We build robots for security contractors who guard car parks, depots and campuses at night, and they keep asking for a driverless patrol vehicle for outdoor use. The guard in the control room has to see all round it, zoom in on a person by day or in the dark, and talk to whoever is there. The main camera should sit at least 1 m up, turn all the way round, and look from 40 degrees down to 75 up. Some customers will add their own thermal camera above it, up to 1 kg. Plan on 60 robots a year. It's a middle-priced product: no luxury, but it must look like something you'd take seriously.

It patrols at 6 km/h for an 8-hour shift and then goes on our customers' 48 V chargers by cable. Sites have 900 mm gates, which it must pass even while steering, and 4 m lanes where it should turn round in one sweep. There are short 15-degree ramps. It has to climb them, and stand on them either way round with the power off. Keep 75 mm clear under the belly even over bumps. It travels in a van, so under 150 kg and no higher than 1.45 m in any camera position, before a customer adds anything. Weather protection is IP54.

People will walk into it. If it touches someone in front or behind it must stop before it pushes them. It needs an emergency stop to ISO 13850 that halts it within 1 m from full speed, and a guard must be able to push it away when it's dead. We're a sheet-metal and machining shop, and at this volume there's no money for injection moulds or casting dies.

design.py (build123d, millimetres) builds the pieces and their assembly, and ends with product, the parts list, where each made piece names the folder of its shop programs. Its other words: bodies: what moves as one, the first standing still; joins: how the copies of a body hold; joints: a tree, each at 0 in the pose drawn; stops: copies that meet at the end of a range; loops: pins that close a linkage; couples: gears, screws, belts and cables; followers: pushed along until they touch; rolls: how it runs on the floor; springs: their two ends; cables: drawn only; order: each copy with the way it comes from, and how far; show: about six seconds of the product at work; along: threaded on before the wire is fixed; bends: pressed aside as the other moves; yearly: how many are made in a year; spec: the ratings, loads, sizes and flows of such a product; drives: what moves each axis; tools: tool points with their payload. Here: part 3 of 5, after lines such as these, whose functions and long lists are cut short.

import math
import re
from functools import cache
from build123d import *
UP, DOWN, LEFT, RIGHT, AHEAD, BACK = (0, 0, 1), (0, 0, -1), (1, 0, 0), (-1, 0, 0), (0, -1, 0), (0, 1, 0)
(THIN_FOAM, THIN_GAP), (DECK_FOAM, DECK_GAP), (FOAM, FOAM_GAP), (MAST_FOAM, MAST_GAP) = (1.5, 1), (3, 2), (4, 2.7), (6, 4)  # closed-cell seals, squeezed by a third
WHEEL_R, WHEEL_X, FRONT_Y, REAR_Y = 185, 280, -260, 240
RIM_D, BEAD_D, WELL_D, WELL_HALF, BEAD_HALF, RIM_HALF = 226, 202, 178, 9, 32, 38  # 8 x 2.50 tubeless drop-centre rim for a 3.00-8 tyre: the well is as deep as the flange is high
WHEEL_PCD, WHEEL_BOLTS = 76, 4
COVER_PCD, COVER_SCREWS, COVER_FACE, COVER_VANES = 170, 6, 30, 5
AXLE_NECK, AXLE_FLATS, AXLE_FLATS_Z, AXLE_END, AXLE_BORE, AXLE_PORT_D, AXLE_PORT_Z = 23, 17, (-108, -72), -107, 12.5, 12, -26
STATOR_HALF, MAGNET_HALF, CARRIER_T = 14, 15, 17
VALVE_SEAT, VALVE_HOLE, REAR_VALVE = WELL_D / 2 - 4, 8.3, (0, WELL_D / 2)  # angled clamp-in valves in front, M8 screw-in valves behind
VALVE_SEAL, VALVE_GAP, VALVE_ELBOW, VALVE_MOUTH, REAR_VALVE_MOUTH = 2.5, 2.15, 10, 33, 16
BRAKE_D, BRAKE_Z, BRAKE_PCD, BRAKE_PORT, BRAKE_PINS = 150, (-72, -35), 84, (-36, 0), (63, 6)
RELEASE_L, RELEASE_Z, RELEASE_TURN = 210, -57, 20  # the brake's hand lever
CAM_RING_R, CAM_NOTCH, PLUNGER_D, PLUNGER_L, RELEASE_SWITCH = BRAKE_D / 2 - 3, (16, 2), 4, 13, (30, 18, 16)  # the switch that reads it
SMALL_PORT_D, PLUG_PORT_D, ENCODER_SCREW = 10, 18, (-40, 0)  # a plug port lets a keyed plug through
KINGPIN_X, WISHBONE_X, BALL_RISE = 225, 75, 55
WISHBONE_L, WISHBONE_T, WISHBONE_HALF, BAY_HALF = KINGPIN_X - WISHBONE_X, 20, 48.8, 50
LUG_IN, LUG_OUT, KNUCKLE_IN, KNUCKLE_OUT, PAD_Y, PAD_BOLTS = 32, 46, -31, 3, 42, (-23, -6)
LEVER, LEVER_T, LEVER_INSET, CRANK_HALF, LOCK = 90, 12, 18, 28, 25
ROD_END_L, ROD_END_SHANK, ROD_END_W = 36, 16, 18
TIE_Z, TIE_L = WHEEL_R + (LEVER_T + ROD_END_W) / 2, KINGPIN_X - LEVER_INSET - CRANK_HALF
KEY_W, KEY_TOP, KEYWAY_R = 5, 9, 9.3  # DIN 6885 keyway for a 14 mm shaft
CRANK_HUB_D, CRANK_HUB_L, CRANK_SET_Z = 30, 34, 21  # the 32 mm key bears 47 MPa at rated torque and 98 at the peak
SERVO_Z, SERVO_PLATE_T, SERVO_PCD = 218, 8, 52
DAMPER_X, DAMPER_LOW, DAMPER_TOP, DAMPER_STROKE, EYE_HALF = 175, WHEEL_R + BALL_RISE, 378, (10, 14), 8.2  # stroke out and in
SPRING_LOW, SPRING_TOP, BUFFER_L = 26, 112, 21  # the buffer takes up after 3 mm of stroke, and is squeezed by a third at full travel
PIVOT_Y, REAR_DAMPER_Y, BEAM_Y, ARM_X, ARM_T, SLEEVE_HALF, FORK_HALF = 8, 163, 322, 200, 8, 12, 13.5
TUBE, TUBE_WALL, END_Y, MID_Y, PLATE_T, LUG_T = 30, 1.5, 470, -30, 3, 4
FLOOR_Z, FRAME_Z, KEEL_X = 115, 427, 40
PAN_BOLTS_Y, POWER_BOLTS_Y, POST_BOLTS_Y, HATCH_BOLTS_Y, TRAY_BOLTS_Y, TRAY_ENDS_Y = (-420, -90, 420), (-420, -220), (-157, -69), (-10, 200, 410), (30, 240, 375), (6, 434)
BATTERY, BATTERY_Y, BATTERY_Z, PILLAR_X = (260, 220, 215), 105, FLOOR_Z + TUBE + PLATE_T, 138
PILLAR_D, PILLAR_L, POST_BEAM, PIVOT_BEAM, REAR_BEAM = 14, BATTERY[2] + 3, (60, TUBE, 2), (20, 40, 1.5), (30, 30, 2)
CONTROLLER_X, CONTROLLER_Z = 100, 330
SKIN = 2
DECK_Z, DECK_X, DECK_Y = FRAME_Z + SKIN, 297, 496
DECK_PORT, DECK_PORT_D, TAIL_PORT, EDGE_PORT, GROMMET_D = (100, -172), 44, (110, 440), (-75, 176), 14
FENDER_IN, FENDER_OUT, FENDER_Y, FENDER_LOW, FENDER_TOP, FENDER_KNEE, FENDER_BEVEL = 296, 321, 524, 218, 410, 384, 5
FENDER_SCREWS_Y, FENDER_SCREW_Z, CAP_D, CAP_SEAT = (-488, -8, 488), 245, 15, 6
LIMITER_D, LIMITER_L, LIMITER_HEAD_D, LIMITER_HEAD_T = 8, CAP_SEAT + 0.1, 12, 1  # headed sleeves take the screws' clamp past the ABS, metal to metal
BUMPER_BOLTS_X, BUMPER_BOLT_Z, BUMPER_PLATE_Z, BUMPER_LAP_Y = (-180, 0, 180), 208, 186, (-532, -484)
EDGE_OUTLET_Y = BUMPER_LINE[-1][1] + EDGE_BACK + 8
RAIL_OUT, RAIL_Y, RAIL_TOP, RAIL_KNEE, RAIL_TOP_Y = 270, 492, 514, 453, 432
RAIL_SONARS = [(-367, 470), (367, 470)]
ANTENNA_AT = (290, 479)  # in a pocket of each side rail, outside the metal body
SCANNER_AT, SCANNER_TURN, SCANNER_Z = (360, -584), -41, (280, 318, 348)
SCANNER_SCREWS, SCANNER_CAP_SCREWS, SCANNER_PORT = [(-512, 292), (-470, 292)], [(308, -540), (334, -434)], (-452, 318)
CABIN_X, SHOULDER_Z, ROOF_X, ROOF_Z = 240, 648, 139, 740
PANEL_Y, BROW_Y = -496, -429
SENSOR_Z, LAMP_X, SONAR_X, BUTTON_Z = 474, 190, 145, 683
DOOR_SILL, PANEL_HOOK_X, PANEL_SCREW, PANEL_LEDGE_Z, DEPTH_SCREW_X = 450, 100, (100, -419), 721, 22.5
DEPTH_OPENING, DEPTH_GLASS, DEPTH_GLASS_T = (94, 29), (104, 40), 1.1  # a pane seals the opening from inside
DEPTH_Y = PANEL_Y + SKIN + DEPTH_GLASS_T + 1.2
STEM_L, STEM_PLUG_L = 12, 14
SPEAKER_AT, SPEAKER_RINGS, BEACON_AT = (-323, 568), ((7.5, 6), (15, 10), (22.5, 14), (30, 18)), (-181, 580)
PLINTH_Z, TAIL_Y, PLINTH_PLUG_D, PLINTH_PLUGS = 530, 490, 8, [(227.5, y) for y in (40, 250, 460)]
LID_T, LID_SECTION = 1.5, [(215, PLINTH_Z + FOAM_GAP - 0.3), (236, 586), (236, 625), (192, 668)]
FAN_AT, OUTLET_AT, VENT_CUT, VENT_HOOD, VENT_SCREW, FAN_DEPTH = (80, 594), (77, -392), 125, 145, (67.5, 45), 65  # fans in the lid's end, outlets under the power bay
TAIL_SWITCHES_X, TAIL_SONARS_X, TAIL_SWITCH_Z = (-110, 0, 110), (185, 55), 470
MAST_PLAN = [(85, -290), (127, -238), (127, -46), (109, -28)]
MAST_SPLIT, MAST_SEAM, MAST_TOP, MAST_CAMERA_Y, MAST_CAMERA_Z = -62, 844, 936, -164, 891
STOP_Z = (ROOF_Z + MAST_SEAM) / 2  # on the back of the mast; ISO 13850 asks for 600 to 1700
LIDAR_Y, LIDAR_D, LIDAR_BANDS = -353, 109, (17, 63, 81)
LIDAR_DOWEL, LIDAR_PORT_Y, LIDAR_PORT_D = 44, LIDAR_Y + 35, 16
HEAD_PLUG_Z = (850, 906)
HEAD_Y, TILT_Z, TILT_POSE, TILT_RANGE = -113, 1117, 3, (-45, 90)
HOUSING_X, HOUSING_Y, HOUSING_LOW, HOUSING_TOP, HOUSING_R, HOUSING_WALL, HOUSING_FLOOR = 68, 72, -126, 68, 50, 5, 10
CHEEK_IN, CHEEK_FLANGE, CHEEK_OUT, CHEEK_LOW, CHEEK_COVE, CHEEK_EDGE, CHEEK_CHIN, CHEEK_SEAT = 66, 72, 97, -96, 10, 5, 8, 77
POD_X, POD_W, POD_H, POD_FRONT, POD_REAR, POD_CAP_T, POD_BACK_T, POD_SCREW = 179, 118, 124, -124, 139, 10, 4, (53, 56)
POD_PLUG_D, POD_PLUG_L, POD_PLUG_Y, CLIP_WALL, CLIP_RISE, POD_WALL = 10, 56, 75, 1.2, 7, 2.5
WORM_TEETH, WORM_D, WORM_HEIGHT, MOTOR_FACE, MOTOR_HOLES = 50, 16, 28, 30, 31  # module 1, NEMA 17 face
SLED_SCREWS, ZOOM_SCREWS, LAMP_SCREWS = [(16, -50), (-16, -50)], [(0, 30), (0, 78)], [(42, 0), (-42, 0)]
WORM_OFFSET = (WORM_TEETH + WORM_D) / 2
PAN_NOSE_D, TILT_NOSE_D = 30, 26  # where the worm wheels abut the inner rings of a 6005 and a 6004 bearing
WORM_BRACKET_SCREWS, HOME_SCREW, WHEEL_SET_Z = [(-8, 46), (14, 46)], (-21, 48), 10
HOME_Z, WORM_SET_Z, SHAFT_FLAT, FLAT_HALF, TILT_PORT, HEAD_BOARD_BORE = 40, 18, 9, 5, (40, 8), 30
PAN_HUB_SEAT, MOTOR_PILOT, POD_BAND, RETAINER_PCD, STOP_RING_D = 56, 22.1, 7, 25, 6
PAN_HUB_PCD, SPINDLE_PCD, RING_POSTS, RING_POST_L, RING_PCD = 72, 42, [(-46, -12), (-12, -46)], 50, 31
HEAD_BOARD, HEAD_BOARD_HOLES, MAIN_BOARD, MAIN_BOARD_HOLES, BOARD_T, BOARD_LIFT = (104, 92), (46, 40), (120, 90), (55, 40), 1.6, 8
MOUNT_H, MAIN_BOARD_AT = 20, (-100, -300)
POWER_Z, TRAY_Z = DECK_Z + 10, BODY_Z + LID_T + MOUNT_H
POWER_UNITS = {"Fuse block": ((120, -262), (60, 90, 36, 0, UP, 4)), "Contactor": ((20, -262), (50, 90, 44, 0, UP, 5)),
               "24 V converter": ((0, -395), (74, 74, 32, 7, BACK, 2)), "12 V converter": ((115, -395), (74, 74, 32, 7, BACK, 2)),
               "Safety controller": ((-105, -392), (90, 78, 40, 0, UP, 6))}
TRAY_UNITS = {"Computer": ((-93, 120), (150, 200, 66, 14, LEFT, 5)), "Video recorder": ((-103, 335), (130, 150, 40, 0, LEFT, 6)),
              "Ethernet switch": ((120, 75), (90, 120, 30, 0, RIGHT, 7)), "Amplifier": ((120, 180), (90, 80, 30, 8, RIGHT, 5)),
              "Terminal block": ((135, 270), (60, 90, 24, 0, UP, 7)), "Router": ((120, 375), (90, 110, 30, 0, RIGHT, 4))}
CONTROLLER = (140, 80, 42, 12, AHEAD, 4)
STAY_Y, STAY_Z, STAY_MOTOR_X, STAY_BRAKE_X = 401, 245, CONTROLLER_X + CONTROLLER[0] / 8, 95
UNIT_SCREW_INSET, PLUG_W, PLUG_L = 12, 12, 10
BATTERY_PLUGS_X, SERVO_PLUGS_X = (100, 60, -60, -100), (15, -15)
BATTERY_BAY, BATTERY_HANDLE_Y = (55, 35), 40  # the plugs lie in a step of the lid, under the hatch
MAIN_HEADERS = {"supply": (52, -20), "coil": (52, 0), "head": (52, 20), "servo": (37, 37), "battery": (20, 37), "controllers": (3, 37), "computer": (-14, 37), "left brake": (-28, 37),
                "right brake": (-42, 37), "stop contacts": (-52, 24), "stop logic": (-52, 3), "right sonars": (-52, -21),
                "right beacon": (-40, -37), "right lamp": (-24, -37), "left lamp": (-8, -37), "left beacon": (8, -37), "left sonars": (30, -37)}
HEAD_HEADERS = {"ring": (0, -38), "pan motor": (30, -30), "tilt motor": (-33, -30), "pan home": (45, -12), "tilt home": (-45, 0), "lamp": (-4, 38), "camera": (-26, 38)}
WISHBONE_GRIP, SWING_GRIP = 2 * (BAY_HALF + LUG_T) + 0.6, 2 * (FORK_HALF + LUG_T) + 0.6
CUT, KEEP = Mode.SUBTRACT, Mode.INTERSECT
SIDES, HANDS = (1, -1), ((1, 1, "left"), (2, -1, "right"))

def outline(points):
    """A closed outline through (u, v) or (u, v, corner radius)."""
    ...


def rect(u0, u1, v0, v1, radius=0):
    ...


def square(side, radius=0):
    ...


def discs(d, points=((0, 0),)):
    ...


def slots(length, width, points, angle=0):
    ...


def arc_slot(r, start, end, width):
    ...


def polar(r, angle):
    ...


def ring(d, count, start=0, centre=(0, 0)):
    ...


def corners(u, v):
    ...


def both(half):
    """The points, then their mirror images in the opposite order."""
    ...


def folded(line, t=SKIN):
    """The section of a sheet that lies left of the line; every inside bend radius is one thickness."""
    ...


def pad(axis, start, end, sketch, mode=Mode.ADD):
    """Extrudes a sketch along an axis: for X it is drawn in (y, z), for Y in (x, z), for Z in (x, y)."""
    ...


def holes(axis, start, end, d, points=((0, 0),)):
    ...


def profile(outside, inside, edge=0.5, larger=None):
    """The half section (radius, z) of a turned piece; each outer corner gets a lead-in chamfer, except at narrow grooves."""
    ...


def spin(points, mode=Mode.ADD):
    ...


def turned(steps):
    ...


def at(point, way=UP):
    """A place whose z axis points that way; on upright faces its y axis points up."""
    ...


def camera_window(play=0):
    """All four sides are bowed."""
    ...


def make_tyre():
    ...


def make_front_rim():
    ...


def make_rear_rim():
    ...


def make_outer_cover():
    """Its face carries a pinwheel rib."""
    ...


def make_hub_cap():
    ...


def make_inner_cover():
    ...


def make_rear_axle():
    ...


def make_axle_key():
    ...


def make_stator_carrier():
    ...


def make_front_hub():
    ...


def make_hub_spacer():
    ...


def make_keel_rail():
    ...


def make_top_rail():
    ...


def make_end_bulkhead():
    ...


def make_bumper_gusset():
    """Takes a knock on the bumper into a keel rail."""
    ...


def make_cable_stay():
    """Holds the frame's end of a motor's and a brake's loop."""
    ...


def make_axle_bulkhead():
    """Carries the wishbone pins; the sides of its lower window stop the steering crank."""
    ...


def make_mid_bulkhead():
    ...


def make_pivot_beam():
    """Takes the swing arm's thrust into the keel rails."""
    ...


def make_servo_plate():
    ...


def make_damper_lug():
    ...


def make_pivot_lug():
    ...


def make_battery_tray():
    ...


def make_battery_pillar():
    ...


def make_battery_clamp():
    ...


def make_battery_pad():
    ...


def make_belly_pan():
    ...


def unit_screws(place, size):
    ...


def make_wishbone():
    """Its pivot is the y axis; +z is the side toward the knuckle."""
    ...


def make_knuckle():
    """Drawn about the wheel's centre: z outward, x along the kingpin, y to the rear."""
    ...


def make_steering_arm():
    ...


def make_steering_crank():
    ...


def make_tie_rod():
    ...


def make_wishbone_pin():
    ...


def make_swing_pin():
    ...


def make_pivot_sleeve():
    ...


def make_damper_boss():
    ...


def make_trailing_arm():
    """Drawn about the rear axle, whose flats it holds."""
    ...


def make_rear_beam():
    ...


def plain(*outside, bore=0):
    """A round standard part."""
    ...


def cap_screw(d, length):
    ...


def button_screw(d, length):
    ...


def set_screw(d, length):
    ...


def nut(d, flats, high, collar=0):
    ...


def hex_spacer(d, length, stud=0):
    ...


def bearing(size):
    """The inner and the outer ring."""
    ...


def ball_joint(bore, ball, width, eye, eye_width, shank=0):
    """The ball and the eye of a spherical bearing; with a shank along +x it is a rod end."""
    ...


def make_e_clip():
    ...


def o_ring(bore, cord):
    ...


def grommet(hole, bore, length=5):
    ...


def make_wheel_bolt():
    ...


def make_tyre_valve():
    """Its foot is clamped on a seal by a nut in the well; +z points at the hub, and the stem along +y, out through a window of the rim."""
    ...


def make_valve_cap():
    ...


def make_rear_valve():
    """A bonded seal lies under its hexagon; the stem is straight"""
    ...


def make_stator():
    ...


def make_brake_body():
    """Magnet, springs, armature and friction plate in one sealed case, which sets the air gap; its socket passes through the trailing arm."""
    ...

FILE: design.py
def make_brake_lever():
    """Its cam ring lifts the armature, and has a detent at each end and a notch for the release switch; the grip lies behind the tyre."""
    width, depth = CAM_NOTCH
    with BuildPart() as part:
        add(plain((2 * CAM_RING_R, RELEASE_Z - 3, RELEASE_Z + 3), bore=BRAKE_D - 18))
        pad("Z", RELEASE_Z - 3, RELEASE_Z + 3, outline(both([(width / 2, -CAM_RING_R), (0, depth - CAM_RING_R)])), CUT)
        pad("Z", RELEASE_Z - 3, RELEASE_Z + 3, rect(-6, 6, BRAKE_D / 2 - 6, RELEASE_L - 40))
        pad("Y", RELEASE_L - 40, RELEASE_L, discs(15, [(0, RELEASE_Z)]))
    return part.part


def make_release_switch():
    """It sits on the brake's case, opposite the lever. Its contact is closed only while the plunger lies in the notch, with the brake free to close."""
    length, height, width = RELEASE_SWITCH
    with BuildPart() as part:
        pad("Z", RELEASE_Z - width / 2, RELEASE_Z + width / 2, rect(-length / 2, length / 2, -BRAKE_D / 2 - height, 0, 2) - discs(BRAKE_D))
        holes("Y", 0, -CAM_RING_R - PLUNGER_L - 0.5, PLUNGER_D + 0.1, [(0, RELEASE_Z)])
    return part.part


def make_release_plunger():
    with BuildPart() as part:
        spin([(0, 0), (PLUNGER_D / 2, 0, PLUNGER_D / 2 - 0.1), (PLUNGER_D / 2, PLUNGER_L), (0, PLUNGER_L)])
    return part.part


def make_brake_disc():
    """The friction disc floats on a splined hub, so the wheel's end play leaves the gap alone; the hub is bonded on the motor's inner cover, and six pins carry the torque."""
    with BuildPart() as part:
        spin(profile([(124, -47.5, -42), (68, -42, -COVER_FACE)], [(44, -47.5, -42), (58.06, -42, -COVER_FACE)], 0))
        pad("Z", -COVER_FACE, 5 - COVER_FACE, discs(4, ring(*BRAKE_PINS)))
    return part.part


def make_encoder_head():
    with BuildPart() as part:
        pad("Z", -16, 0, rect(-46, -24, -6, 6, 2))
        holes("Z", -16, 0, 3.4, [ENCODER_SCREW])
        holes("Z", -16, -6, 6.5, [ENCODER_SCREW])
    return part.part


def damper_eye(z):
    pad("Y", -8, 8, discs(18, [(0, z)]))
    holes("Y", -8, 8, 8.1, [(0, z)])


def make_damper_body():
    top = DAMPER_TOP - DAMPER_LOW
    with BuildPart() as part:
        add(plain((22, 50, SPRING_TOP), (38, SPRING_TOP, SPRING_TOP + 4), (12, SPRING_TOP + 4, top - 5)))
        damper_eye(top)
        holes("Z", 50, 70, 8.1)
        holes("Z", 80 - DAMPER_STROKE[0], 88 + DAMPER_STROKE[1], 17.1)
    return part.part


def make_damper_rod():
    with BuildPart() as part:
        add(plain((12, 5, SPRING_LOW - 4), (38, SPRING_LOW - 4, SPRING_LOW), (8, SPRING_LOW, 80), (17, 80, 88)))
        damper_eye(0)
    return part.part


def make_steering_servo():
    with BuildPart() as part:
        add(plain((40, -3, 0), (60, 0, 72)))
        pad("Z", 72, 165, rect(-30, 30, -30, 30, 6))
        plugs(servo_sockets())
        holes("Z", -3, 20, 14.1)
        holes("Z", 0, 10, 5, ring(SERVO_PCD, 4, 45))
    return part.part

def make_servo_shaft():
    tip = WHEEL_R - LEVER_T / 2 - SERVO_Z
    with BuildPart() as part:
        add(plain((14, tip + 0.5, tip + CRANK_HUB_L), (17, tip + CRANK_HUB_L, -3.5), (14, -3.5, 19.9)))
        pad("Z", tip + 1, tip + CRANK_HUB_L - 1, rect(4, KEY_TOP, -2.49, 2.49))
        holes("Z", tip, tip + 13, 5)
    return part.part


def make_stepper():
    with BuildPart() as part:
        pad("Z", -34, 0, rect(-21, 21, -21, 21))
        chamfer(part.edges().filter_by(Axis.Z), 4)
        pad("Z", 0, 2, discs(22))
        holes("Z", -30, 2, 5.1)
        holes("Z", -4.5, 0, 3, corners(MOTOR_HOLES / 2, MOTOR_HOLES / 2))
    return part.part


def make_stepper_shaft():
    with BuildPart() as part:
        pad("Z", -29.9, 20, discs(5))
        pad("Z", 5, 20, rect(2, 3, -3, 3), CUT)
    return part.part


def make_worm():
    pitch, slope = math.pi, math.tan(math.radians(20))
    flank = lambda r: (r, pitch / 4 + (r - WORM_D / 2) * slope)
    root, tip = flank(WORM_D / 2 - 1.25), flank(WORM_D / 2 + 1.2)
    with BuildPart() as groove:
        sweep(Plane.XZ * outline([root, tip, (tip[0], -tip[1]), (root[0], -root[1])]), Edge.make_helix(pitch, pitch, WORM_D / 2), is_frenet=True)
    with BuildPart() as part:
        add(plain((5, -29, -20), (7, -20, -10), (WORM_D + 2, -10, 10), (13, 10, 24)), rotation=(0, 0, 40))
        for turn in range(-4, 4):
            add(Pos(0, 0, turn * pitch) * groove.part, mode=CUT)
        holes("Z", 9, 24, 5.02)
        holes("X", -8, 0, 3, [(0, WORM_SET_Z)])
    return part.part


def make_worm_wheel(nose=PAN_NOSE_D):
    r, step = WORM_TEETH / 2, 360 / WORM_TEETH
    flank = [(r - 1.25, 0.35), (r, 0.238), (r + 1, 0.11)]
    tooth = [(radius, -share) for radius, share in flank] + flank[::-1]
    teeth = outline([polar(radius, 90 + (k + share) * step) for k in range(WORM_TEETH) for radius, share in tooth])
    with BuildPart() as part:
        pad("Z", 0, 2, discs(nose))
        pad("Z", 2, WORM_HEIGHT + 5, discs(30))
        loft([Pos(0, 0, WORM_HEIGHT + z) * Rot(0, 0, math.degrees(z / WORM_D / r)) * teeth for z in (-5, 5)], ruled=True)
        holes("Z", 0, 40, 20.02)
        pad("Z", WORM_HEIGHT + 3, WORM_HEIGHT + 5, arc_slot(20.5, 139, 311, 3), CUT)  # a half-turn track: the sensor always knows on which side of home it is
        holes("X", 0, 16, 5, [(0, WHEEL_SET_Z)])
    return part.part


def make_tilt_worm_wheel():
    return make_worm_wheel(TILT_NOSE_D)


def make_plug_clip():
    """Its two jaws spring over the plug, which lies along y."""
    with BuildPart() as part:
        pad("Z", -CLIP_RISE, CLIP_WALL - CLIP_RISE, square(25, 2))
        pad("Y", -6, 6, discs(POD_PLUG_D + 2 * CLIP_WALL) - discs(POD_PLUG_D) - outline([(0, 0), (10, 6), (0, 12), (-10, 6)]))
    return part.part


def make_home_sensor():
    with BuildPart() as part:
        pad("Z", HOME_Z, HOME_Z + 5, rect(-25, -13, 13, 53, 1))
        pad("Z", WORM_HEIGHT + 7, HOME_Z, rect(-18, -13, 13, 18, 1))
        holes("Z", HOME_Z, HOME_Z + 5, 3.4, [HOME_SCREW])
    return part.part


def make_slip_ring():
    with BuildPart() as part:
        add(plain((22, -4, 24)))
        pad("Z", 0, 2, slots(39, 24, [(0, 0)], 90))
        holes("Z", -4, 10, 8.1)
        holes("Z", 0, 2, 3.4, ring(RING_PCD, 2, 90))
    return part.part


def plugs(places):
    """Keyed plugs in their sockets."""
    half = PLUG_W / 2
    for place in places:
        extrude(Plane(place) * outline(both([(half, -half), (half, half - 3), (half - 3, half)])), amount=PLUG_L)


def unit_sockets(size):
    length, width, height, _, side, count = size
    row = [(k + 0.5) / count - 0.5 for k in range(count)]
    return [at((share * length, side[1] * width / 2, PLUG_W) if side[1] else (side[0] * length / 2, share * width, height if side[2] else PLUG_W), side) for share in row]


def battery_sockets():
    return [at((x, BATTERY_BAY[0] - BATTERY[1] / 2, BATTERY[2] - 20), AHEAD) for x in BATTERY_PLUGS_X]


def servo_sockets():
    return [at((x, 30, 144), BACK) for x in SERVO_PLUGS_X]


def electrical_unit(size):
    """A cased unit with two M4 holes underneath."""
    length, width, height, fins = size[:4]
    with BuildPart() as part:
        pad("Z", 0, height, rect(-length / 2, length / 2, -width / 2, width / 2, 3))
        if fins:
            with BuildSketch(Plane.XY.offset(height)):
                with GridLocations((length - 8) / fins, 0, fins, 1):
                    Rectangle(0.55 * length / fins, width)
            extrude(amount=-8, mode=CUT)
        holes("Z", 0, 9, 4, unit_screws((0, 0), size))
        plugs(unit_sockets(size))
    return part.part


def make_battery():
    length, width, height = BATTERY
    with BuildPart() as part:
        pad("Z", 0, height, rect(-length / 2, length / 2, -width / 2, width / 2, 8))
        pad("Z", height - BATTERY_BAY[1], height, rect(-length / 2, length / 2, -width / 2, BATTERY_BAY[0] - width / 2), CUT)
        for s in SIDES:
            pad("Y", s * BATTERY_HANDLE_Y - 9, s * BATTERY_HANDLE_Y + 9, folded(both([(70, height), (70, height + 48)]), 10))
        plugs(battery_sockets())
    return part.part


def make_antenna():
    with BuildPart() as part:
        pad("Z", 0, 3, rect(-40, 40, -15, 15, 4))
    return part.part


def make_tray_mount():
    with BuildPart() as part:
        pad("Z", 0, MOUNT_H, discs(20))
        holes("Z", 0, 7, 6)
        holes("Z", MOUNT_H - 7, MOUNT_H, 6)
    return part.part


def vent(depth):
    """A louvred hood over a filter mat; +z points out of the body."""
    pad("Z", 0, 14, square(VENT_HOOD, 6))
    pad("Z", -depth, 0, square(VENT_CUT - 1, 4))
    pad("Z", 6, 14, slots(VENT_CUT - 5, 8, [(0, 14 * k) for k in range(-4, 5)]), CUT)
    holes("Z", 0, 8, 4, corners(*VENT_SCREW))


def make_filter_fan():
    with BuildPart() as part:
        vent(FAN_DEPTH)
        plugs([at((0, 0, -FAN_DEPTH), DOWN)])
    return part.part


def make_outlet_filter():
    with BuildPart() as part:
        vent(SKIN)
    return part.part


def make_lidar_base():
    with BuildPart() as part:
        pad("Z", 0, LIDAR_BANDS[0], discs(LIDAR_D))
        pad("Z", -3, 0, discs(4, both([(LIDAR_DOWEL, 0)])))
        holes("Z", 0, 10, 6)
    return part.part


def make_lidar_cap():
    with BuildPart() as part:
        spin([(0, LIDAR_BANDS[1]), (LIDAR_D / 2, LIDAR_BANDS[1]), (LIDAR_D / 2, LIDAR_BANDS[2], 3), (0, LIDAR_BANDS[2])])
    return part.part


def make_corner_scanner():
    low, _, top = SCANNER_Z
    with BuildPart() as part:
        pad("Z", low + 3, top - 3, rect(-30, 30, -30, 30, 5))
        spin([(0, low - 56), (24, low - 56, 5), (27, low - 8), (27, low + 3), (0, low + 3)])
    return part.part


def stem():
    """The M12 stem by which a lamp or camera is held, and the keyed M8 plug of its lead; +z points out of the panel."""
    pad("Z", -STEM_L, 0, discs(12))
    pad("Z", -STEM_L - STEM_PLUG_L, -STEM_L, discs(10))


def make_mast_camera():
    with BuildPart() as part:
        pad("Z", 0, 15, rect(-37, 37, -26, 26, 6))
        pad("Z", 15, 23, outline(both([(36, 18), (36, 25, 5)]) + both([(-33, 18), (-33, 22, 2)])))
        pad("Z", 12, 15, rect(-24, 24, -16, 16, 4), CUT)
        stem()
    return part.part


def make_mast_camera_window():
    with BuildPart() as part:
        pad("Z", 12, 13.5, rect(-24, 24, -16, 16, 4))
        pad("Z", 13.5, 15, discs(16))
        pad("Z", 13.5, 14.5, discs(4, [(x, y) for x in (-19, -13, 13, 19) for y in (-10, 0, 10)]))
    return part.part


def make_front_lamp():
    with BuildPart() as part:
        pad("Z", 0, 12, rect(-13, 13, -40, 40, 8))
        stem()
    return part.part


def make_front_lamp_lens():
    with BuildPart() as part:
        pad("Z", 12, 22, rect(-11, 11, -38, 38, 8))
        fillet(part.edges().group_by(Axis.Z)[-1], 6)
        holes("X", -11, 11, 3, [(6 * k, 22.7) for k in range(-5, 6)])  # flutes
    return part.part


def beacon_outline():
    return outline(both([(18, -51, 8), (52, 12, 20), (52, 30, 6), (0, 34, 200)]))


def make_red_lamp():
    with BuildPart() as part:
        pad("Z", 0, 10, beacon_outline())
        stem()
    return part.part


def make_red_lamp_lens():
    with BuildPart() as part:
        pad("Z", 10, 21, beacon_outline())
        fillet(part.edges().group_by(Axis.Z)[-1], 3)
        pad("Z", 21, 22, discs(7, [(16 * (k - (5 - row) / 2), 19 - 14 * row) for row in range(5) for k in range(6 - row)]))
    return part.part


def make_depth_camera():
    with BuildPart() as part:
        pad("Z", -24, 1, slots(90, 25, [(0, 0)]))
        pad("Z", -1, 1, slots(84, 19, [(0, 0)]), CUT)
        holes("Z", -24, -19, 3, both([(DEPTH_SCREW_X, 0)]))
    return part.part


def make_depth_camera_window():
    with BuildPart() as part:
        pad("Z", -1, 0.8, slots(84, 19, [(0, 0)]))
        holes("Z", 0.2, 0.8, 9, [(x, 0) for x in (-32, -12, 18, 32)])
    return part.part


def make_depth_glass():
    width, height = DEPTH_GLASS
    with BuildPart() as part:
        pad("Z", 0, DEPTH_GLASS_T, rect(-width / 2, width / 2, -height / 2, height / 2, 3))
    return part.part


def make_camera_glass():
    with BuildPart() as part:
        pad("Z", POD_CAP_T - 4, POD_CAP_T - 1, camera_window(0.2))
    return part.part


def make_zoom_camera():
    with BuildPart() as part:
        pad("Y", 10, 100, rect(-25, 25, -30, 30, 4))
        pad("Y", -3, 10, discs(46))
        holes("Z", -30, -24, 3, ZOOM_SCREWS)
    return part.part


def make_infrared_lamp():
    with BuildPart() as part:
        add(plain((58, -40, -3), (60, -3, 0.5)))
        pad("Z", -3, 0, slots(94, 64, [(0, 0)]))
        holes("Z", -3, 0, 3.4, LAMP_SCREWS)
    return part.part


def make_emitter():
    with BuildPart() as part:
        spin([(0, 0.5), (7.5, 0.5), (7.5, 4.5), (6.5, 4.5), (3, 1.5), (2, 3), (0, 3)])
    return part.part


def make_call_button():
    with BuildPart() as part:
        spin([(0, -30), (11, -30), (11, 0), (19, 0), (19, 2, 1), (13, 2), (13, 3), (1.5, 3), (0, 2.2)])
    return part.part


def make_stop_button():
    with BuildPart() as part:
        spin([(0, -40), (11, -40), (11, 0), (15, 0), (15, 8), (9, 8), (9, 16), (20, 16), (20, 28, 8), (0, 28)])
    return part.part


def make_key_switch():
    with BuildPart() as part:
        add(plain((22, -36, 0), (30, 0, 8)))
        pad("Z", 8, 24, rect(-1.5, 1.5, -10, 10))
    return part.part


# ======== Places
def wheel_place(s, y):
    return Pos(s * WHEEL_X, y, WHEEL_R) * Rot(0, 90 * s, 0)


HALF_TURN, OVER = Rot(0, 0, 180), Rot(180, 0, 0)
ENDS = (Pos(), HALF_TURN)
FRONT_HUBS, REAR_HUBS = ([wheel_place(s, y) for s in SIDES] for y in (FRONT_Y, REAR_Y))
FRONT_VALVES, REAR_VALVES = [p * at((0, VALVE_SEAT, 0), AHEAD) for p in FRONT_HUBS], [p * Pos(*REAR_VALVE, 24) for p in REAR_HUBS]
PLUNGERS = [p * at((0, CAM_NOTCH[1] - CAM_RING_R - 0.1, RELEASE_Z), AHEAD) for p in REAR_HUBS]
WISHBONES = [Pos(0, FRONT_Y, WHEEL_R) * end * flip * Pos(WISHBONE_X, 0, -BALL_RISE) for end in ENDS for flip in (Pos(), OVER)]
DAMPERS = [Pos(s * DAMPER_X, FRONT_Y, DAMPER_LOW) for s in SIDES] + [Pos(s * DAMPER_X, REAR_DAMPER_Y, DAMPER_LOW) * Rot(0, 0, -90 * s) for s in SIDES]
SWING_PIVOTS = [at((s * (ARM_X + ARM_T / 2), PIVOT_Y, WHEEL_R), (s, 0, 0)) for s in SIDES]
TIE_RODS = [Pos(0, FRONT_Y + LEVER, TIE_Z) * end * Pos(CRANK_HALF + TIE_L / 2) for end in ENDS]
ROD_ENDS = [rod * end * Pos(-TIE_L / 2) for rod in TIE_RODS for end in ENDS]
SERVO, CRANK = Pos(0, FRONT_Y, SERVO_Z), Pos(0, FRONT_Y, WHEEL_R - LEVER_T / 2)
PACK = Pos(0, BATTERY_Y, BATTERY_Z)
CONTROLLERS = [at((s * CONTROLLER_X, END_Y, CONTROLLER_Z), AHEAD) for s in SIDES]
DECK_PORTS, TAIL_PORTS = ([Pos(*p, z) for p in both([port])] for port, z in ((DECK_PORT, FRAME_Z), (TAIL_PORT, DECK_Z)))
EDGE_PORTS = [end * at((EDGE_PORT[0], -END_Y, EDGE_PORT[1]), BACK) for end in ENDS]
MOTOR_GRIPS, BRAKE_GRIPS = ([at((s * x, STAY_Y, STAY_Z), BACK) for s in SIDES] for x in (STAY_MOTOR_X, STAY_BRAKE_X))
FRONT_LAMPS = [at((s * LAMP_X, PANEL_Y, SENSOR_Z), AHEAD) for s in SIDES]
ANTENNAS = [at((s * (RAIL_OUT - 4), *ANTENNA_AT), (-s, 0, 0)) for s in SIDES]
RED_LAMPS = [at((s * CABIN_X, *BEACON_AT), (s, 0, 0)) for s in SIDES]
MAST_CAMERAS = [at((0, MAST_PLAN[0][1], MAST_CAMERA_Z), AHEAD), at((0, MAST_PLAN[3][1], MAST_CAMERA_Z), BACK), *(at((s * MAST_PLAN[1][0], MAST_CAMERA_Y, MAST_CAMERA_Z), (s, 0, 0)) for s in SIDES)]
DEPTH, CALL_BUTTON = at((0, DEPTH_Y, SENSOR_Z), AHEAD), at((0, BROW_Y, BUTTON_Z), AHEAD)
TAIL_SWITCHES = [at((x, TAIL_Y, TAIL_SWITCH_Z), BACK) for x in TAIL_SWITCHES_X]
STOP_BUTTON = at((0, MAST_PLAN[3][1], STOP_Z), BACK)
FANS, OUTLETS = [at((x, TAIL_Y + LID_T, z), BACK) for x, z in both([FAN_AT])], [at((*p, FRAME_Z), DOWN) for p in both([OUTLET_AT])]
LIDAR, HEAD_FOOT, HEAD = Pos(0, LIDAR_Y, ROOF_Z), Pos(0, HEAD_Y, MAST_TOP), Pos(0, HEAD_Y, TILT_Z)
TILTED = HEAD * Rot(TILT_POSE, 0, 0)
PAN_DRIVE = HEAD * Pos(0, 0, HOUSING_LOW + HOUSING_FLOOR)
ON_CHEEK = Plane((CHEEK_IN, 0, 0), DOWN, RIGHT).location
WORM_DRIVES, WORM_WHEELS = [PAN_DRIVE, HEAD * ON_CHEEK], [PAN_DRIVE, TILTED * ON_CHEEK]
WORM_AXIS = Plane((0, WORM_OFFSET, WORM_HEIGHT), AHEAD, LEFT).location
WORMS = [drive * WORM_AXIS * Rot(0, 0, turn) for drive, turn in zip(WORM_DRIVES, (0, -TILT_POSE * WORM_TEETH))]
RETAINERS = [drive * at((-25, WORM_OFFSET, WORM_HEIGHT), RIGHT) * Rot(0, 0, -45) for drive in WORM_DRIVES]
MOTOR_ON_WORM = Pos(0, 0, MOTOR_FACE) * Rot(0, 180, 0)
HEAD_BOARD_AT = HEAD * at((-CHEEK_IN, 0, 0), LEFT)
PODS = [TILTED * Pos(s * POD_X) for s in SIDES]
POD_FACES, POD_BACKS = ([pod * at((0, y, 0), way) for pod in PODS] for y, way in ((POD_FRONT, AHEAD), (POD_REAR, BACK)))
ZOOM = PODS[1] * Pos(0, POD_FRONT, 0)
POD_PLUG_Z = POD_WALL + CLIP_RISE - POD_H / 2
POD_PLUGS = [pod * Pos(0, POD_PLUG_Y, POD_PLUG_Z) for pod in PODS]


def copies(piece, places):
    return [place * piece for place in places]


def spots(places, points, z, way=UP):
    """The places of fasteners at these points of each place's plane z."""
    return [place * at((*p, z), way) for place in places for p in points]


def along(places, *heights, way=UP):
    return [place * at((0, 0, z), way) for place in places for z in heights]


def point(place, *local):
    return [round(v, 3) for v in (place * Pos(*local)).position]


def towards(place, way=UP):
    return [round(v, 5) for v in (place * Pos(*way)).position - place.position]


# ======== Cables
# Between the grommets that grip them, runs that lie side by side are tied into looms; the ties are left off
# Grommets are split. Leads through an axle, a shaft or a small port are threaded with bare crimp contacts, which then click into their keyed housings.
# Leads to the front panel, the lid, the head and the head's covers are laid in loops, so that they are plugged while the piece stands a hand's thickness off its seat.
# Each pod's lead is threaded through the tilt shaft and plugged to the head board before the head's covers close; its other end hangs out of the shaft, with half of the pod's plug.
BEND = 3.3  # radius in diameters


def legs(start, moves, end=None):
    """Corners of a run: "z480 y-172 x" goes to z = 480, then to y = -172, then to the x of its end."""
    points = [Vector(start)]
    for move in moves.split():
        goal = {axis: float(value) if value else end["xyz".index(axis)] for axis, value in re.findall("([xyz])([-.0-9]*)", move)}
        points.append(Vector([goal.get(axis, now) for axis, now in zip("xyz", points[-1])]))
    return points + [Vector(end)] if end else points


def laid(body, d, points, place=Pos()):
    """The points and directions at which each bend of a run begins and ends."""
    ways = [(b - a).normalized() for a, b in zip(points, points[1:])]
    marks = [(points[0], ways[0])]
    for corner, before, after in zip(points[1:], ways, ways[1:]):
        reach = BEND * d * math.tan(math.radians(before.get_angle(after) / 2))
        marks += [(corner - before * reach, before), (corner + after * reach, after)]
    return [[body, point(place, *p), towards(place, tuple(way))] for p, way in [*marks, (points[-1], ways[-1])]]


def cable(kind, start, moves, end, body="chassis", place=Pos()):
    return {**kind, "through": laid(body, kind["d"], legs(start, moves, end), place)}


def flexing(kind, first, second):
    """Two runs, each a body, its corners and their place, with a free loop between them."""
    return {**kind, "through": [mark for body, *run in (first, second) for mark in laid(body, kind["d"], *run)]}


def plug_ends(place, sockets):
    return [point(place * socket, 0, 0, PLUG_L) for socket in sockets]


def backs(places, depth):
    return [point(place, 0, 0, -depth) for place in places]


MAIN, DRIVE, MOTOR, FEED, SUPPLY, DATA, SIGNAL, THIN = ({"d": d, "finish": f"{colour} rubber"} for d, colour in (
    (9, "#d9601a"), (7, "#d9601a"), (9, "black"), (6, "black"), (5, "#b3261e"), (5, "#2c62b0"), (4, "#73777d"), (3, "black")))
FUSES, CONTACTOR, RAIL_24, RAIL_12, SAFETY = (plug_ends(Pos(*p, POWER_Z + PLATE_T), unit_sockets(size)) for p, size in POWER_UNITS.values())
COMPUTER, RECORDER, SWITCH, AMPLIFIER, TERMINALS, ROUTER = (plug_ends(Pos(*p, TRAY_Z + PLATE_T), unit_sockets(size)) for p, size in TRAY_UNITS.values())
LEFT_DRIVER, RIGHT_DRIVER = (plug_ends(place, unit_sockets(CONTROLLER)) for place in CONTROLLERS)
PACK_PLUGS, SERVO_PLUGS = plug_ends(PACK, battery_sockets()), plug_ends(SERVO, servo_sockets())
VEHICLE = {name: point(Pos(*MAIN_BOARD_AT, POWER_Z + PLATE_T + BOARD_LIFT), *p, BOARD_T) for name, p in MAIN_HEADERS.items()}
IN_HEAD = {name: [BOARD_LIFT + BOARD_T - CHEEK_IN, *p] for name, p in HEAD_HEADERS.items()}
LAMP_TAILS, BEACON_TAILS, CAMERA_TAILS = (backs(places, STEM_L + STEM_PLUG_L) for places in (FRONT_LAMPS, RED_LAMPS, MAST_CAMERAS))
SONARS = [[at((s * SONAR_X, PANEL_Y, SENSOR_Z), AHEAD), *(at((s * RAIL_OUT, *p), (s, 0, 0)) for p in RAIL_SONARS), *(at((s * x, TAIL_Y, TAIL_SWITCH_Z), BACK) for x in TAIL_SONARS_X)] for s in SIDES]
SONAR_IN, SONAR_OUT = ([[point(place, 0, v, -20) for place in side] for side in SONARS] for v in (-2.5, 2.5))
EDGE_TAILS = [(s * EDGE_PORT[0], s * EDGE_OUTLET_Y, EDGE_PORT[1]) for s in SIDES]
LEFT_BRAKE = legs(VEHICLE["left brake"], "z480 x-103y-172 z328 x-18y-100z228 z120 y440 z x", point(BRAKE_GRIPS[0], 0, 0, -12))
RIGHT_BRAKE = legs(VEHICLE["right brake"], "z480 x-109y-172 z326 x-22y-100z225 z126 y432 z x", point(BRAKE_GRIPS[1], 0, 0, -12))
CABLES = [
    # Traction supply
    cable(MAIN, PACK_PLUGS[0], "y-161 z566 xy", FUSES[3]),
    cable(MAIN, FUSES[2], "z530 xy", CONTACTOR[1]),
    cable(DRIVE, CONTACTOR[4], "z520 x108y-183 z330 x20y-100z230 z120 y400 z190 xy", LEFT_DRIVER[3]),
    cable(DRIVE, CONTACTOR[3], "z534 x99y-173 z335 x12y-100z235 z120 y400 z190 xy", RIGHT_DRIVER[0]),
    cable(SUPPLY, CONTACTOR[2], "z540 x90 y-170 z410 x85z x", SERVO_PLUGS[0]),
    cable(FEED, point(TAIL_SWITCHES[2], 0, 0, -24), "y440 z400 x4y415 z120 y-80 z x", PACK_PLUGS[1]),
    cable(SIGNAL, point(TAIL_SWITCHES[0], 0, 0, -36), "y440 z400 x-3y415 z120 y-80 z300 x z", PACK_PLUGS[3]),
    # 24 V and 12 V rails
    cable(SUPPLY, FUSES[0], "z505 y-330 xz", RAIL_12[1]),
    cable(SUPPLY, FUSES[1], "z515 y-315 x z", RAIL_24[1]),
    cable(SUPPLY, RAIL_24[0], "y-285 xz520 y", VEHICLE["supply"]),
    cable(FEED, RAIL_12[0], "y-315 x230 z510 y x", TERMINALS[0]),
    cable(SUPPLY, TERMINALS[1], "z507 x45 y z", SWITCH[6]),
    cable(SUPPLY, TERMINALS[2], "z507 x25 z y", COMPUTER[4]),
    cable(SUPPLY, TERMINALS[3], "z507 x45 z y", AMPLIFIER[4]),
    cable(SUPPLY, TERMINALS[4], "z507 x25 z y", RECORDER[4]),
    cable(SUPPLY, TERMINALS[5], "z507 x45y z", ROUTER[0]),
    cable(SIGNAL, point(FANS[1], 0, 0, -FAN_DEPTH - PLUG_L), "y200 x y", TERMINALS[6]),
    cable(SIGNAL, point(FANS[1], -PLUG_W / 2, 0, -FAN_DEPTH - PLUG_L / 2), "", point(FANS[0], PLUG_W / 2, 0, -FAN_DEPTH - PLUG_L / 2)),
    # Stop circuit, contactor coil and CAN
    cable(SIGNAL, point(STOP_BUTTON, 0, -11, -30), "z572 x y", SAFETY[0]),
    cable(SIGNAL, point(TAIL_SWITCHES[1], 0, 0, -30), "y430 z560 y380 x y", SAFETY[1]),
    cable(SIGNAL, EDGE_TAILS[0], "y-325 z330 y-165 x-110 z549 xy", SAFETY[2]),
    cable(SIGNAL, EDGE_TAILS[1], "y425 x-8 z120 y-100 z232 x-91y-172z332 z539 xy", SAFETY[3]),
    cable(SUPPLY, VEHICLE["stop contacts"], "z520 xy", SAFETY[4]),
    cable(SUPPLY, VEHICLE["stop logic"], "z510 xy", SAFETY[5]),
    cable(SIGNAL, VEHICLE["coil"], "z512 xy", CONTACTOR[0]),
    cable(SIGNAL, VEHICLE["servo"], "z490 x-90 y-180 z x", SERVO_PLUGS[1]),
    cable(SIGNAL, VEHICLE["battery"], "z485 y-235 z450 x-110 y-180 z405 x-90z x", PACK_PLUGS[2]),
    cable(SIGNAL, VEHICLE["controllers"], "z480 y-172 z330 x-13y-100z230 z120 y380 z220 xy", RIGHT_DRIVER[2]),
    cable(SIGNAL, RIGHT_DRIVER[3], "z265 x", LEFT_DRIVER[0]),
    cable(SIGNAL, VEHICLE["computer"], "z480 x-145 z525 y x10 z", COMPUTER[0]),
    # Up the post to the head's plug, and on to the slip ring
    cable(SUPPLY, VEHICLE["head"], "z620 y-50 z540 x y", (-2.8, HEAD_Y, HEAD_PLUG_Z[0])),
    cable(DATA, SWITCH[0], "x25 z620 y-15 z540 xy-55 y", (2.8, HEAD_Y, HEAD_PLUG_Z[0])),
    *(cable(kind, (x, HEAD_Y, HEAD_PLUG_Z[1]), "", point(PAN_DRIVE, x, 0, RING_POST_L - 12)) for kind, x in ((SUPPLY, -2.8), (DATA, 2.8))),
    # Network and USB
    cable(DATA, SWITCH[3], "x25 y", COMPUTER[2]),
    cable(DATA, SWITCH[4], "x35 y", RECORDER[5]),
    cable(DATA, SWITCH[5], "x45 z517 y z", ROUTER[1]),
    cable(DATA, (0, LIDAR_PORT_Y, ROOF_Z), "z535 x-40 y x15 z", SWITCH[1]),
    cable(DATA, (333, -569, SCANNER_PORT[1]), "y-452 x100 z360 y-180 z502 x45 y z", SWITCH[2]),
    cable(SIGNAL, point(DEPTH, 0, 0, -24), "y-435 x-35 z530 y x10 z", COMPUTER[1]),
    cable(SIGNAL, AMPLIFIER[3], "x45 y z497 x15 z", COMPUTER[3]),
    cable(SIGNAL, CAMERA_TAILS[0], "y-145 z500 x40 y x10 z", RECORDER[0]),
    cable(SIGNAL, CAMERA_TAILS[1], "y-80 z545 y z", RECORDER[1]),
    cable(SIGNAL, CAMERA_TAILS[2], "x35 y-80 x5 z545 y z", RECORDER[2]),
    cable(SIGNAL, CAMERA_TAILS[3], "x-35 y-80 x-5 z545 y z", RECORDER[3]),
    # Intercom, lamps and ultrasonic sensors
    cable(SIGNAL, (CABIN_X - SKIN - 32, *SPEAKER_AT), "x50 z495 y z", AMPLIFIER[0]),
    cable(SIGNAL, (SKIN + 12 - CABIN_X, *SPEAKER_AT), "x-155 z530 y x50 z", AMPLIFIER[1]),
    cable(SIGNAL, point(CALL_BUTTON, 0, 0, -30), "y-325 z535 x-55 y x50 z", AMPLIFIER[2]),
    cable(SIGNAL, VEHICLE["left lamp"], "z490 x-80y-365 z560 y-440 x z", LAMP_TAILS[0]),
    cable(SIGNAL, VEHICLE["right lamp"], "z505 x y-380 z", LAMP_TAILS[1]),
    cable(SIGNAL, VEHICLE["left beacon"], "z y", BEACON_TAILS[0]),
    cable(SIGNAL, VEHICLE["right beacon"], "z490 y z", BEACON_TAILS[1]),
    cable(SIGNAL, VEHICLE["left sonars"], "z505 y-440 x z", SONAR_IN[0][0]),
    cable(SIGNAL, VEHICLE["right sonars"], "z510 y-440 xz", SONAR_IN[1][0]),
]
for side, (k, s, hand) in enumerate(HANDS):
    hub, port = REAR_HUBS[side], (s * (ARM_X - PLUG_L), REAR_Y + BRAKE_PORT[0], WHEEL_R)
    winding, driver, brake = legs((0, 50, -8.5), f"y17.5 y0z{AXLE_PORT_Z} z-121"), (LEFT_DRIVER[2], RIGHT_DRIVER[1])[side], (LEFT_BRAKE, RIGHT_BRAKE)[side]
    pod, header = (s * POD_X, POD_FRONT + (40, 100)[side], 0), IN_HEAD[("lamp", "camera")[side]]
    plug_front, plug_rear = ((s * POD_X, POD_PLUG_Y + end * POD_PLUG_L / 2, POD_PLUG_Z) for end in (-1, 1))
    switch = point(hub, 0, -(BRAKE_D + RELEASE_SWITCH[1]) / 2, RELEASE_Z - RELEASE_SWITCH[2] / 2)
    CABLES += [
        cable(SIGNAL, SONAR_OUT[side][0], f"y-455 z545 x{s * 178} y z", SONAR_IN[side][1]),
        cable(SIGNAL, SONAR_OUT[side][1], f"x{s * 205} yz", SONAR_IN[side][2]),
        cable(SIGNAL, SONAR_OUT[side][2], f"x{s * 205} y430 xy450z", SONAR_IN[side][3]),
        cable(SIGNAL, SONAR_OUT[side][3], "y450 z502 x z", SONAR_IN[side][4]),
        cable(SIGNAL, ROUTER[k + 1], f"x50 z508 x{s * 195} y z", point(ANTENNAS[side], 0, 0, 3)),
        # Through the hollow axle, then in a loop from the swing arm to the frame
        flexing(MOTOR, ("swing arm", winding, hub), ("chassis", legs(point(MOTOR_GRIPS[side], 0, 0, -12), "y", driver))),
        cable(THIN, (-35, 6, -11), "", (-35, 35.5, -11), "swing arm", hub),
        flexing(SIGNAL, ("chassis", brake), ("swing arm", legs(port, f"x{s * 170} z215")[::-1])),
        # The release switch joins the brake's four-core lead at its plug
        cable(THIN, switch, "x", (s * (ARM_X - PLUG_L / 2), port[1] - PLUG_W / 2, WHEEL_R), "swing arm"),
        # From the lamp or camera to the pod's plug; from there through the hollow tilt shaft, then half a turn round it
        cable(THIN, pod, "y-12 z", plug_front, "pods", TILTED),
        flexing(THIN, ("pods", legs(plug_rear, f"y125 z0 y0 x{s * 7} z-23 y-14"), TILTED), ("head", legs((s * 7 - 8, -52, 12), "z y", header), HEAD)),
    ]
CABLES += [cable(kind, start, moves, IN_HEAD[name], "head", HEAD) for kind, start, moves, name in (
    (SUPPLY, (11, 0, -48), "x28 y48 x-38 yz", "ring"), (SIGNAL, (50, WORM_OFFSET + 5, -67), "z40 x-30 yz", "pan motor"), (SIGNAL, (17, -WORM_OFFSET, -57), "x0 z35 x-28 z", "tilt motor"),
    (THIN, (-19, 36, -71), "z22 x-40y z", "pan home"), (THIN, (21, -20, 19), "x8 z48 x-42 y z", "tilt home"))]


def deck_grommet(place):
    """A split grommet with a hole for each cable that passes."""
    with BuildPart() as part:
        add(plain((DECK_PORT_D + 6, -2, 0), (DECK_PORT_D + 0.4, 0, SKIN), (DECK_PORT_D + 3, SKIN, SKIN + 2)))
        for run in CABLES:
            marks = [Vector(p) - place.position for _, p, _ in run["through"]]
            for a, b in zip(marks, marks[1:]):
                if a.Z * b.Z < 0 and math.hypot(a.X, a.Y) < DECK_PORT_D / 2:
                    holes("Z", -2, SKIN + 2, run["d"], [(a.X, a.Y)])
    return part.part


if __name__ == "__main__":
    ORIGIN = [Pos()]
    king_ball, king_eye = ball_joint(10, 19, 14, 26, 10.5)
    tie_ball, tie_eye = ball_joint(8, 16, 12, 24, 9, ROD_END_L)
    damper_l, fork = DAMPER_TOP - DAMPER_LOW, EYE_HALF + LUG_T
    on_plate = lambda name, units, z: Pos(*units[name][0], z + PLATE_T) * electrical_unit(units[name][1])
    on_sides = lambda x, points, out=1: [at((s * x, *p), (s * out, 0, 0)) for s in SIDES for p in points]
    fender_screws = [(y, FENDER_SCREW_Z) for y in FENDER_SCREWS_Y]
    hatch_bolts, tray_bolts = (both([(DAMPER_X, y) for y in row]) for row in (HATCH_BOLTS_Y, TRAY_BOLTS_Y))
    clinch_m5, clinch_m6 = plain((6.4, -0.9, 0), (8.7, 0, 2), bore=5), plain((8.7, -0.9, 0), (11, 0, 4), bore=6)
    rivet_nut, locknut_m8, locknut_m16 = plain((9, -14, 0), bore=6), nut(8, 13, 6.8, 2.4), nut(16, 24, 14.8, 4.8)

    bush, stop_ring = plain((12.04, -11, 0), (18, 0, 1), bore=10.03), plain((STOP_RING_D, 0, THIN_GAP), bore=4.2)
    limiter, limiter_top = plain((LIMITER_D, 0, LIMITER_L), (LIMITER_HEAD_D, LIMITER_L, LIMITER_L + LIMITER_HEAD_T), bore=5.3), LIMITER_L + LIMITER_HEAD_T
    assembly = Compound(children=[
        *copies(make_keel_rail(), [Pos(s * KEEL_X, 0, FLOOR_Z + TUBE / 2) for s in SIDES]),  # Keel rail
        *copies(make_top_rail(), [Pos(s * DAMPER_X, 0, FRAME_Z - TUBE / 2) for s in SIDES]),  # Top rail
        *copies(make_end_bulkhead(), ENDS),  # End bulkhead
        *copies(make_bumper_gusset(), [end * Pos(s * KEEL_X, -END_Y, FLOOR_Z + TUBE) for end in ENDS for s in SIDES]),  # Bumper gusset
        *copies(make_cable_stay(), [Pos(0, STAY_Y - PLATE_T / 2) * end for end in ENDS]),  # Cable stay
        *copies(make_axle_bulkhead(), [Pos(0, FRONT_Y - BAY_HALF - LUG_T), Pos(0, FRONT_Y + BAY_HALF)]),  # Axle bulkhead
        Pos() * make_mid_bulkhead(),  # Mid bulkhead-1
        Pos(0, MID_Y - PLATE_T - PIVOT_BEAM[0] / 2, FLOOR_Z + TUBE + PIVOT_BEAM[1] / 2) * make_pivot_beam(),  # Pivot beam-1
        SERVO * make_servo_plate(),  # Servo plate-1
        *copies(make_damper_lug(), [p * at((0, s * (EYE_HALF + LUG_T / 2), damper_l), AHEAD) for p in DAMPERS for s in SIDES]),  # Damper lug
        *copies(make_pivot_lug(), [p * Pos(0, 0, k * (FORK_HALF + LUG_T / 2)) * Rot(0, 0, 90 * s) for p, s in zip(SWING_PIVOTS, SIDES) for k in SIDES]),  # Pivot lug
        PACK * make_battery_tray(),  # Battery tray-1
        *copies(rivet_nut, [Pos(s * DAMPER_X, y, FRAME_Z) for s in SIDES for y in POWER_BOLTS_Y + POST_BOLTS_Y + HATCH_BOLTS_Y]),  # Top rivet nut
        *copies(rivet_nut, [at((s * KEEL_X, y, FLOOR_Z), DOWN) for s in SIDES for y in PAN_BOLTS_Y]),  # Keel rivet nut
        *copies(clinch_m5, on_sides(FENDER_IN - PLATE_T, fender_screws, -1)),  # Fender nut
        *copies(clinch_m6, [end * at((x, -END_Y, BUMPER_BOLT_Z), BACK) for end in ENDS for x in BUMPER_BOLTS_X]),  # Bumper nut
        Pos() * make_belly_pan(),  # Belly pan-1
        *copies(button_screw(6, 12), [at((s * KEEL_X, y, FLOOR_Z - LID_T), DOWN) for s in SIDES for y in PAN_BOLTS_Y]),  # Belly screw

        SERVO * make_steering_servo(),  # Steering servo-1
        SERVO * make_servo_shaft(),  # Servo shaft-1
        *copies(cap_screw(5, 16), spots([SERVO], ring(SERVO_PCD, 4, 45), -SERVO_PLATE_T, DOWN)),  # Servo screw
        CRANK * make_steering_crank(),  # Steering crank-1
        CRANK * OVER * plain((20, 0, 1.5), bore=5.3),  # Crank washer-1
        CRANK * at((0, 0, -1.5), DOWN) * cap_screw(5, 12),  # Crank screw-1
        CRANK * at((KEY_TOP + 6, 0, CRANK_SET_Z), LEFT) * set_screw(4, 6),  # Crank set screw-1
        *copies(make_wishbone(), WISHBONES),  # Wishbone
        *copies(bush, [p * at((0, s * WISHBONE_HALF, 0), (0, s, 0)) for p in WISHBONES for s in SIDES]),  # Wishbone bush
        *copies(make_wishbone_pin(), [at(p.position + (0, -BAY_HALF - LUG_T, 0), AHEAD) for p in WISHBONES]),  # Wishbone pin
        *copies(make_e_clip(), [at(p.position + (0, WISHBONE_GRIP - BAY_HALF - LUG_T, 0), BACK) * Rot(0, 0, -90) for p in WISHBONES]),  # Wishbone clip
        *copies(king_eye, [p * Pos(WISHBONE_L) for p in WISHBONES]),  # Kingpin race
        *copies(king_ball, [p * Pos(WISHBONE_L) for p in WISHBONES]),  # Kingpin ball
        *copies(plain((20, 0, 2), bore=10.5), spots(WISHBONES, [(WISHBONE_L, 0)], 7)),  # Kingpin washer
        *copies(cap_screw(10, 30), spots(WISHBONES, [(WISHBONE_L, 0)], -7, DOWN)),  # Kingpin bolt
        *copies(make_knuckle(), FRONT_HUBS),  # Knuckle
        *copies(make_steering_arm(), FRONT_HUBS),  # Steering arm
        *copies(cap_screw(6, 25), [p * at((0, PAD_Y + LEVER_T + 1, z), BACK) for p in FRONT_HUBS for z in PAD_BOLTS]),  # Steering arm screw
        *copies(make_tie_rod(), [p * Rot(0, 90, 0) for p in TIE_RODS]),  # Tie rod
        *copies(tie_eye, ROD_ENDS),  # Rod end
        *copies(tie_ball, ROD_ENDS),  # Rod end ball
        *copies(nut(8, 13, 4), [p * at((ROD_END_L, 0, 0), LEFT) for p in ROD_ENDS]),  # Tie rod nut
        *copies(cap_screw(8, 30), along(ROD_ENDS, ROD_END_W / 2)),  # Rod end bolt
        *copies(bearing(6004)[1], along(FRONT_HUBS, KNUCKLE_IN, KNUCKLE_OUT - 12)),  # Hub bearing outer
        *copies(bearing(6004)[0], along(FRONT_HUBS, KNUCKLE_IN, KNUCKLE_OUT - 12)),  # Hub bearing inner
        *copies(make_hub_spacer(), along(FRONT_HUBS, KNUCKLE_IN + 12)),  # Hub spacer
        *copies(make_front_hub(), FRONT_HUBS),  # Front hub
        *copies(locknut_m16, along(FRONT_HUBS, KNUCKLE_IN, way=DOWN)),  # Hub nut
        *copies(make_front_rim(), FRONT_HUBS),  # Front rim
        *copies(make_wheel_bolt(), spots(FRONT_HUBS, ring(WHEEL_PCD, WHEEL_BOLTS, 45), RIM_HALF)),  # Wheel bolt
        *copies(make_hub_cap(), FRONT_HUBS),  # Hub cap
        *copies(make_tyre(), FRONT_HUBS + REAR_HUBS),  # Tyre
        *copies(make_tyre_valve(), FRONT_VALVES),  # Tyre valve
        *copies(plain((13, VALVE_GAP - VALVE_SEAL, VALVE_GAP), bore=8), FRONT_VALVES),  # Valve seal
        *copies(nut(8, 11, 4), along(FRONT_VALVES, VALVE_SEAT - WELL_D / 2, way=DOWN)),  # Valve nut
        *copies(make_rear_valve(), REAR_VALVES),  # Rear valve
        *copies(make_valve_cap(), [p * at((0, VALVE_MOUTH, VALVE_ELBOW), BACK) for p in FRONT_VALVES] + along(REAR_VALVES, REAR_VALVE_MOUTH)),  # Valve cap
        *copies(make_damper_body(), DAMPERS),  # Damper body
        *copies(make_damper_rod(), DAMPERS),  # Damper rod
        *copies(plain((37, 0, SPRING_TOP - SPRING_LOW), bore=27), along(DAMPERS, SPRING_LOW)),  # Damper spring
        *copies(turned(([(24, 0, BUFFER_L)], [(8, 0, BUFFER_L)], 1)), along(DAMPERS, SPRING_LOW)),  # Damper buffer
        *copies(cap_screw(8, 35), [p * at((0, fork, damper_l), BACK) for p in DAMPERS]),  # Damper top bolt
        *copies(locknut_m8, [p * at((0, -fork, damper_l), AHEAD) for p in DAMPERS]),  # Damper top nut
        *copies(cap_screw(8, 55), [p * at((0, y, 0), BACK) for p, y in zip(DAMPERS, (21, 21, 33, 33))]),  # Damper foot bolt
        *copies(locknut_m8, [p * at((0, -y, 0), AHEAD) for p, y in zip(DAMPERS, (21, 21, EYE_HALF, EYE_HALF))]),  # Damper foot nut

        *copies(make_trailing_arm(), [Pos(s * (ARM_X + ARM_T / 2), REAR_Y, WHEEL_R) for s in SIDES]),  # Trailing arm
        Pos(0, BEAM_Y, WHEEL_R) * make_rear_beam(),  # Rear beam-1
        *copies(make_pivot_sleeve(), SWING_PIVOTS),  # Pivot sleeve
        *copies(make_damper_boss(), on_sides(ARM_X, [(REAR_DAMPER_Y, DAMPER_LOW)], -1)),  # Damper boss
        *copies(bush, [p * at((0, 0, s * SLEEVE_HALF), (0, 0, s)) for p in SWING_PIVOTS for s in SIDES]),  # Swing bush
        *copies(make_swing_pin(), along(SWING_PIVOTS, FORK_HALF + LUG_T)),  # Swing pin
        *copies(make_e_clip(), [p * Rot(0, 0, 90) for p in along(SWING_PIVOTS, FORK_HALF + LUG_T - SWING_GRIP, way=DOWN)]),  # Swing clip
        *copies(make_rear_axle(), REAR_HUBS),  # Rear axle
        *copies(nut(20, 30, 18, 6), along(REAR_HUBS, ARM_X - WHEEL_X, way=DOWN)),  # Axle nut
        *copies(make_axle_key(), REAR_HUBS),  # Axle key
        *copies(grommet(AXLE_BORE, MOTOR["d"]), along(REAR_HUBS, AXLE_END, way=DOWN)),  # Axle grommet
        *copies(make_stator_carrier(), REAR_HUBS),  # Stator carrier
        *copies(make_stator(), REAR_HUBS),  # Wheel stator
        *copies(plain((159.9, -MAGNET_HALF, MAGNET_HALF), bore=146.4), REAR_HUBS),  # Wheel rotor
        *copies(make_rear_rim(), REAR_HUBS),  # Rear rim
        *copies(make_outer_cover(), REAR_HUBS),  # Outer cover
        *copies(make_inner_cover(), [p * OVER for p in REAR_HUBS]),  # Inner cover
        *copies(button_screw(4, 16), spots(REAR_HUBS, ring(COVER_PCD, COVER_SCREWS), COVER_FACE)),  # Outer cover screw
        *copies(button_screw(4, 16), spots(REAR_HUBS, ring(COVER_PCD, COVER_SCREWS), -COVER_FACE, DOWN)),  # Inner cover screw
        *copies(o_ring(157.5, 1.5), along(REAR_HUBS, -21.55, 21.55)),  # Cover O-ring
        *copies(bearing(6005)[1], along(REAR_HUBS, -32, 20)),  # Motor bearing outer
        *copies(bearing(6005)[0], along(REAR_HUBS, -32, 20)),  # Motor bearing inner
        *copies(plain((40.2, 0, 7), bore=25), along(REAR_HUBS, -42)),  # Axle seal
        *copies(plain((76, -19, -17), bore=60), REAR_HUBS),  # Encoder ring
        *copies(make_encoder_head(), REAR_HUBS),  # Encoder head
        *copies(cap_screw(3, 12), spots(REAR_HUBS, [ENCODER_SCREW], -6, DOWN)),  # Encoder screw
        *copies(make_brake_body(), REAR_HUBS),  # Brake body
        *copies(make_brake_disc(), REAR_HUBS),  # Brake disc
        *copies(make_brake_lever(), REAR_HUBS),  # Brake lever
        *copies(make_release_switch(), REAR_HUBS),  # Release switch
        *copies(make_release_plunger(), PLUNGERS),  # Release plunger
        *copies(cap_screw(5, 16), spots(REAR_HUBS, ring(BRAKE_PCD, 3, 90), ARM_X - WHEEL_X, DOWN)),  # Brake screw

        PACK * make_battery(),  # Battery-1
        *copies(make_battery_pillar(), spots([PACK], both([(PILLAR_X, 0)]), 0)),  # Battery pillar
        *copies(button_screw(6, 12), spots([PACK], both([(PILLAR_X, 0)]), -PLATE_T, DOWN)),  # Pillar screw
        PACK * Pos(0, 0, PILLAR_L) * make_battery_clamp(),  # Battery clamp-1
        PACK * Pos(0, 0, PILLAR_L) * make_battery_pad(),  # Battery pad-1
        *copies(button_screw(6, 12), spots([PACK], both([(PILLAR_X, 0)]), PILLAR_L + SKIN)),  # Battery screw
        *copies(electrical_unit(CONTROLLER), CONTROLLERS),  # Motor controller
        *copies(button_screw(4, 10), spots(CONTROLLERS, unit_screws((0, 0), CONTROLLER), -PLATE_T, DOWN)),  # Controller screw
        *copies(hex_spacer(6, POWER_Z - DECK_Z, 12), [Pos(s * DAMPER_X, y, DECK_Z) for s in SIDES for y in POWER_BOLTS_Y]),  # Plate spacer
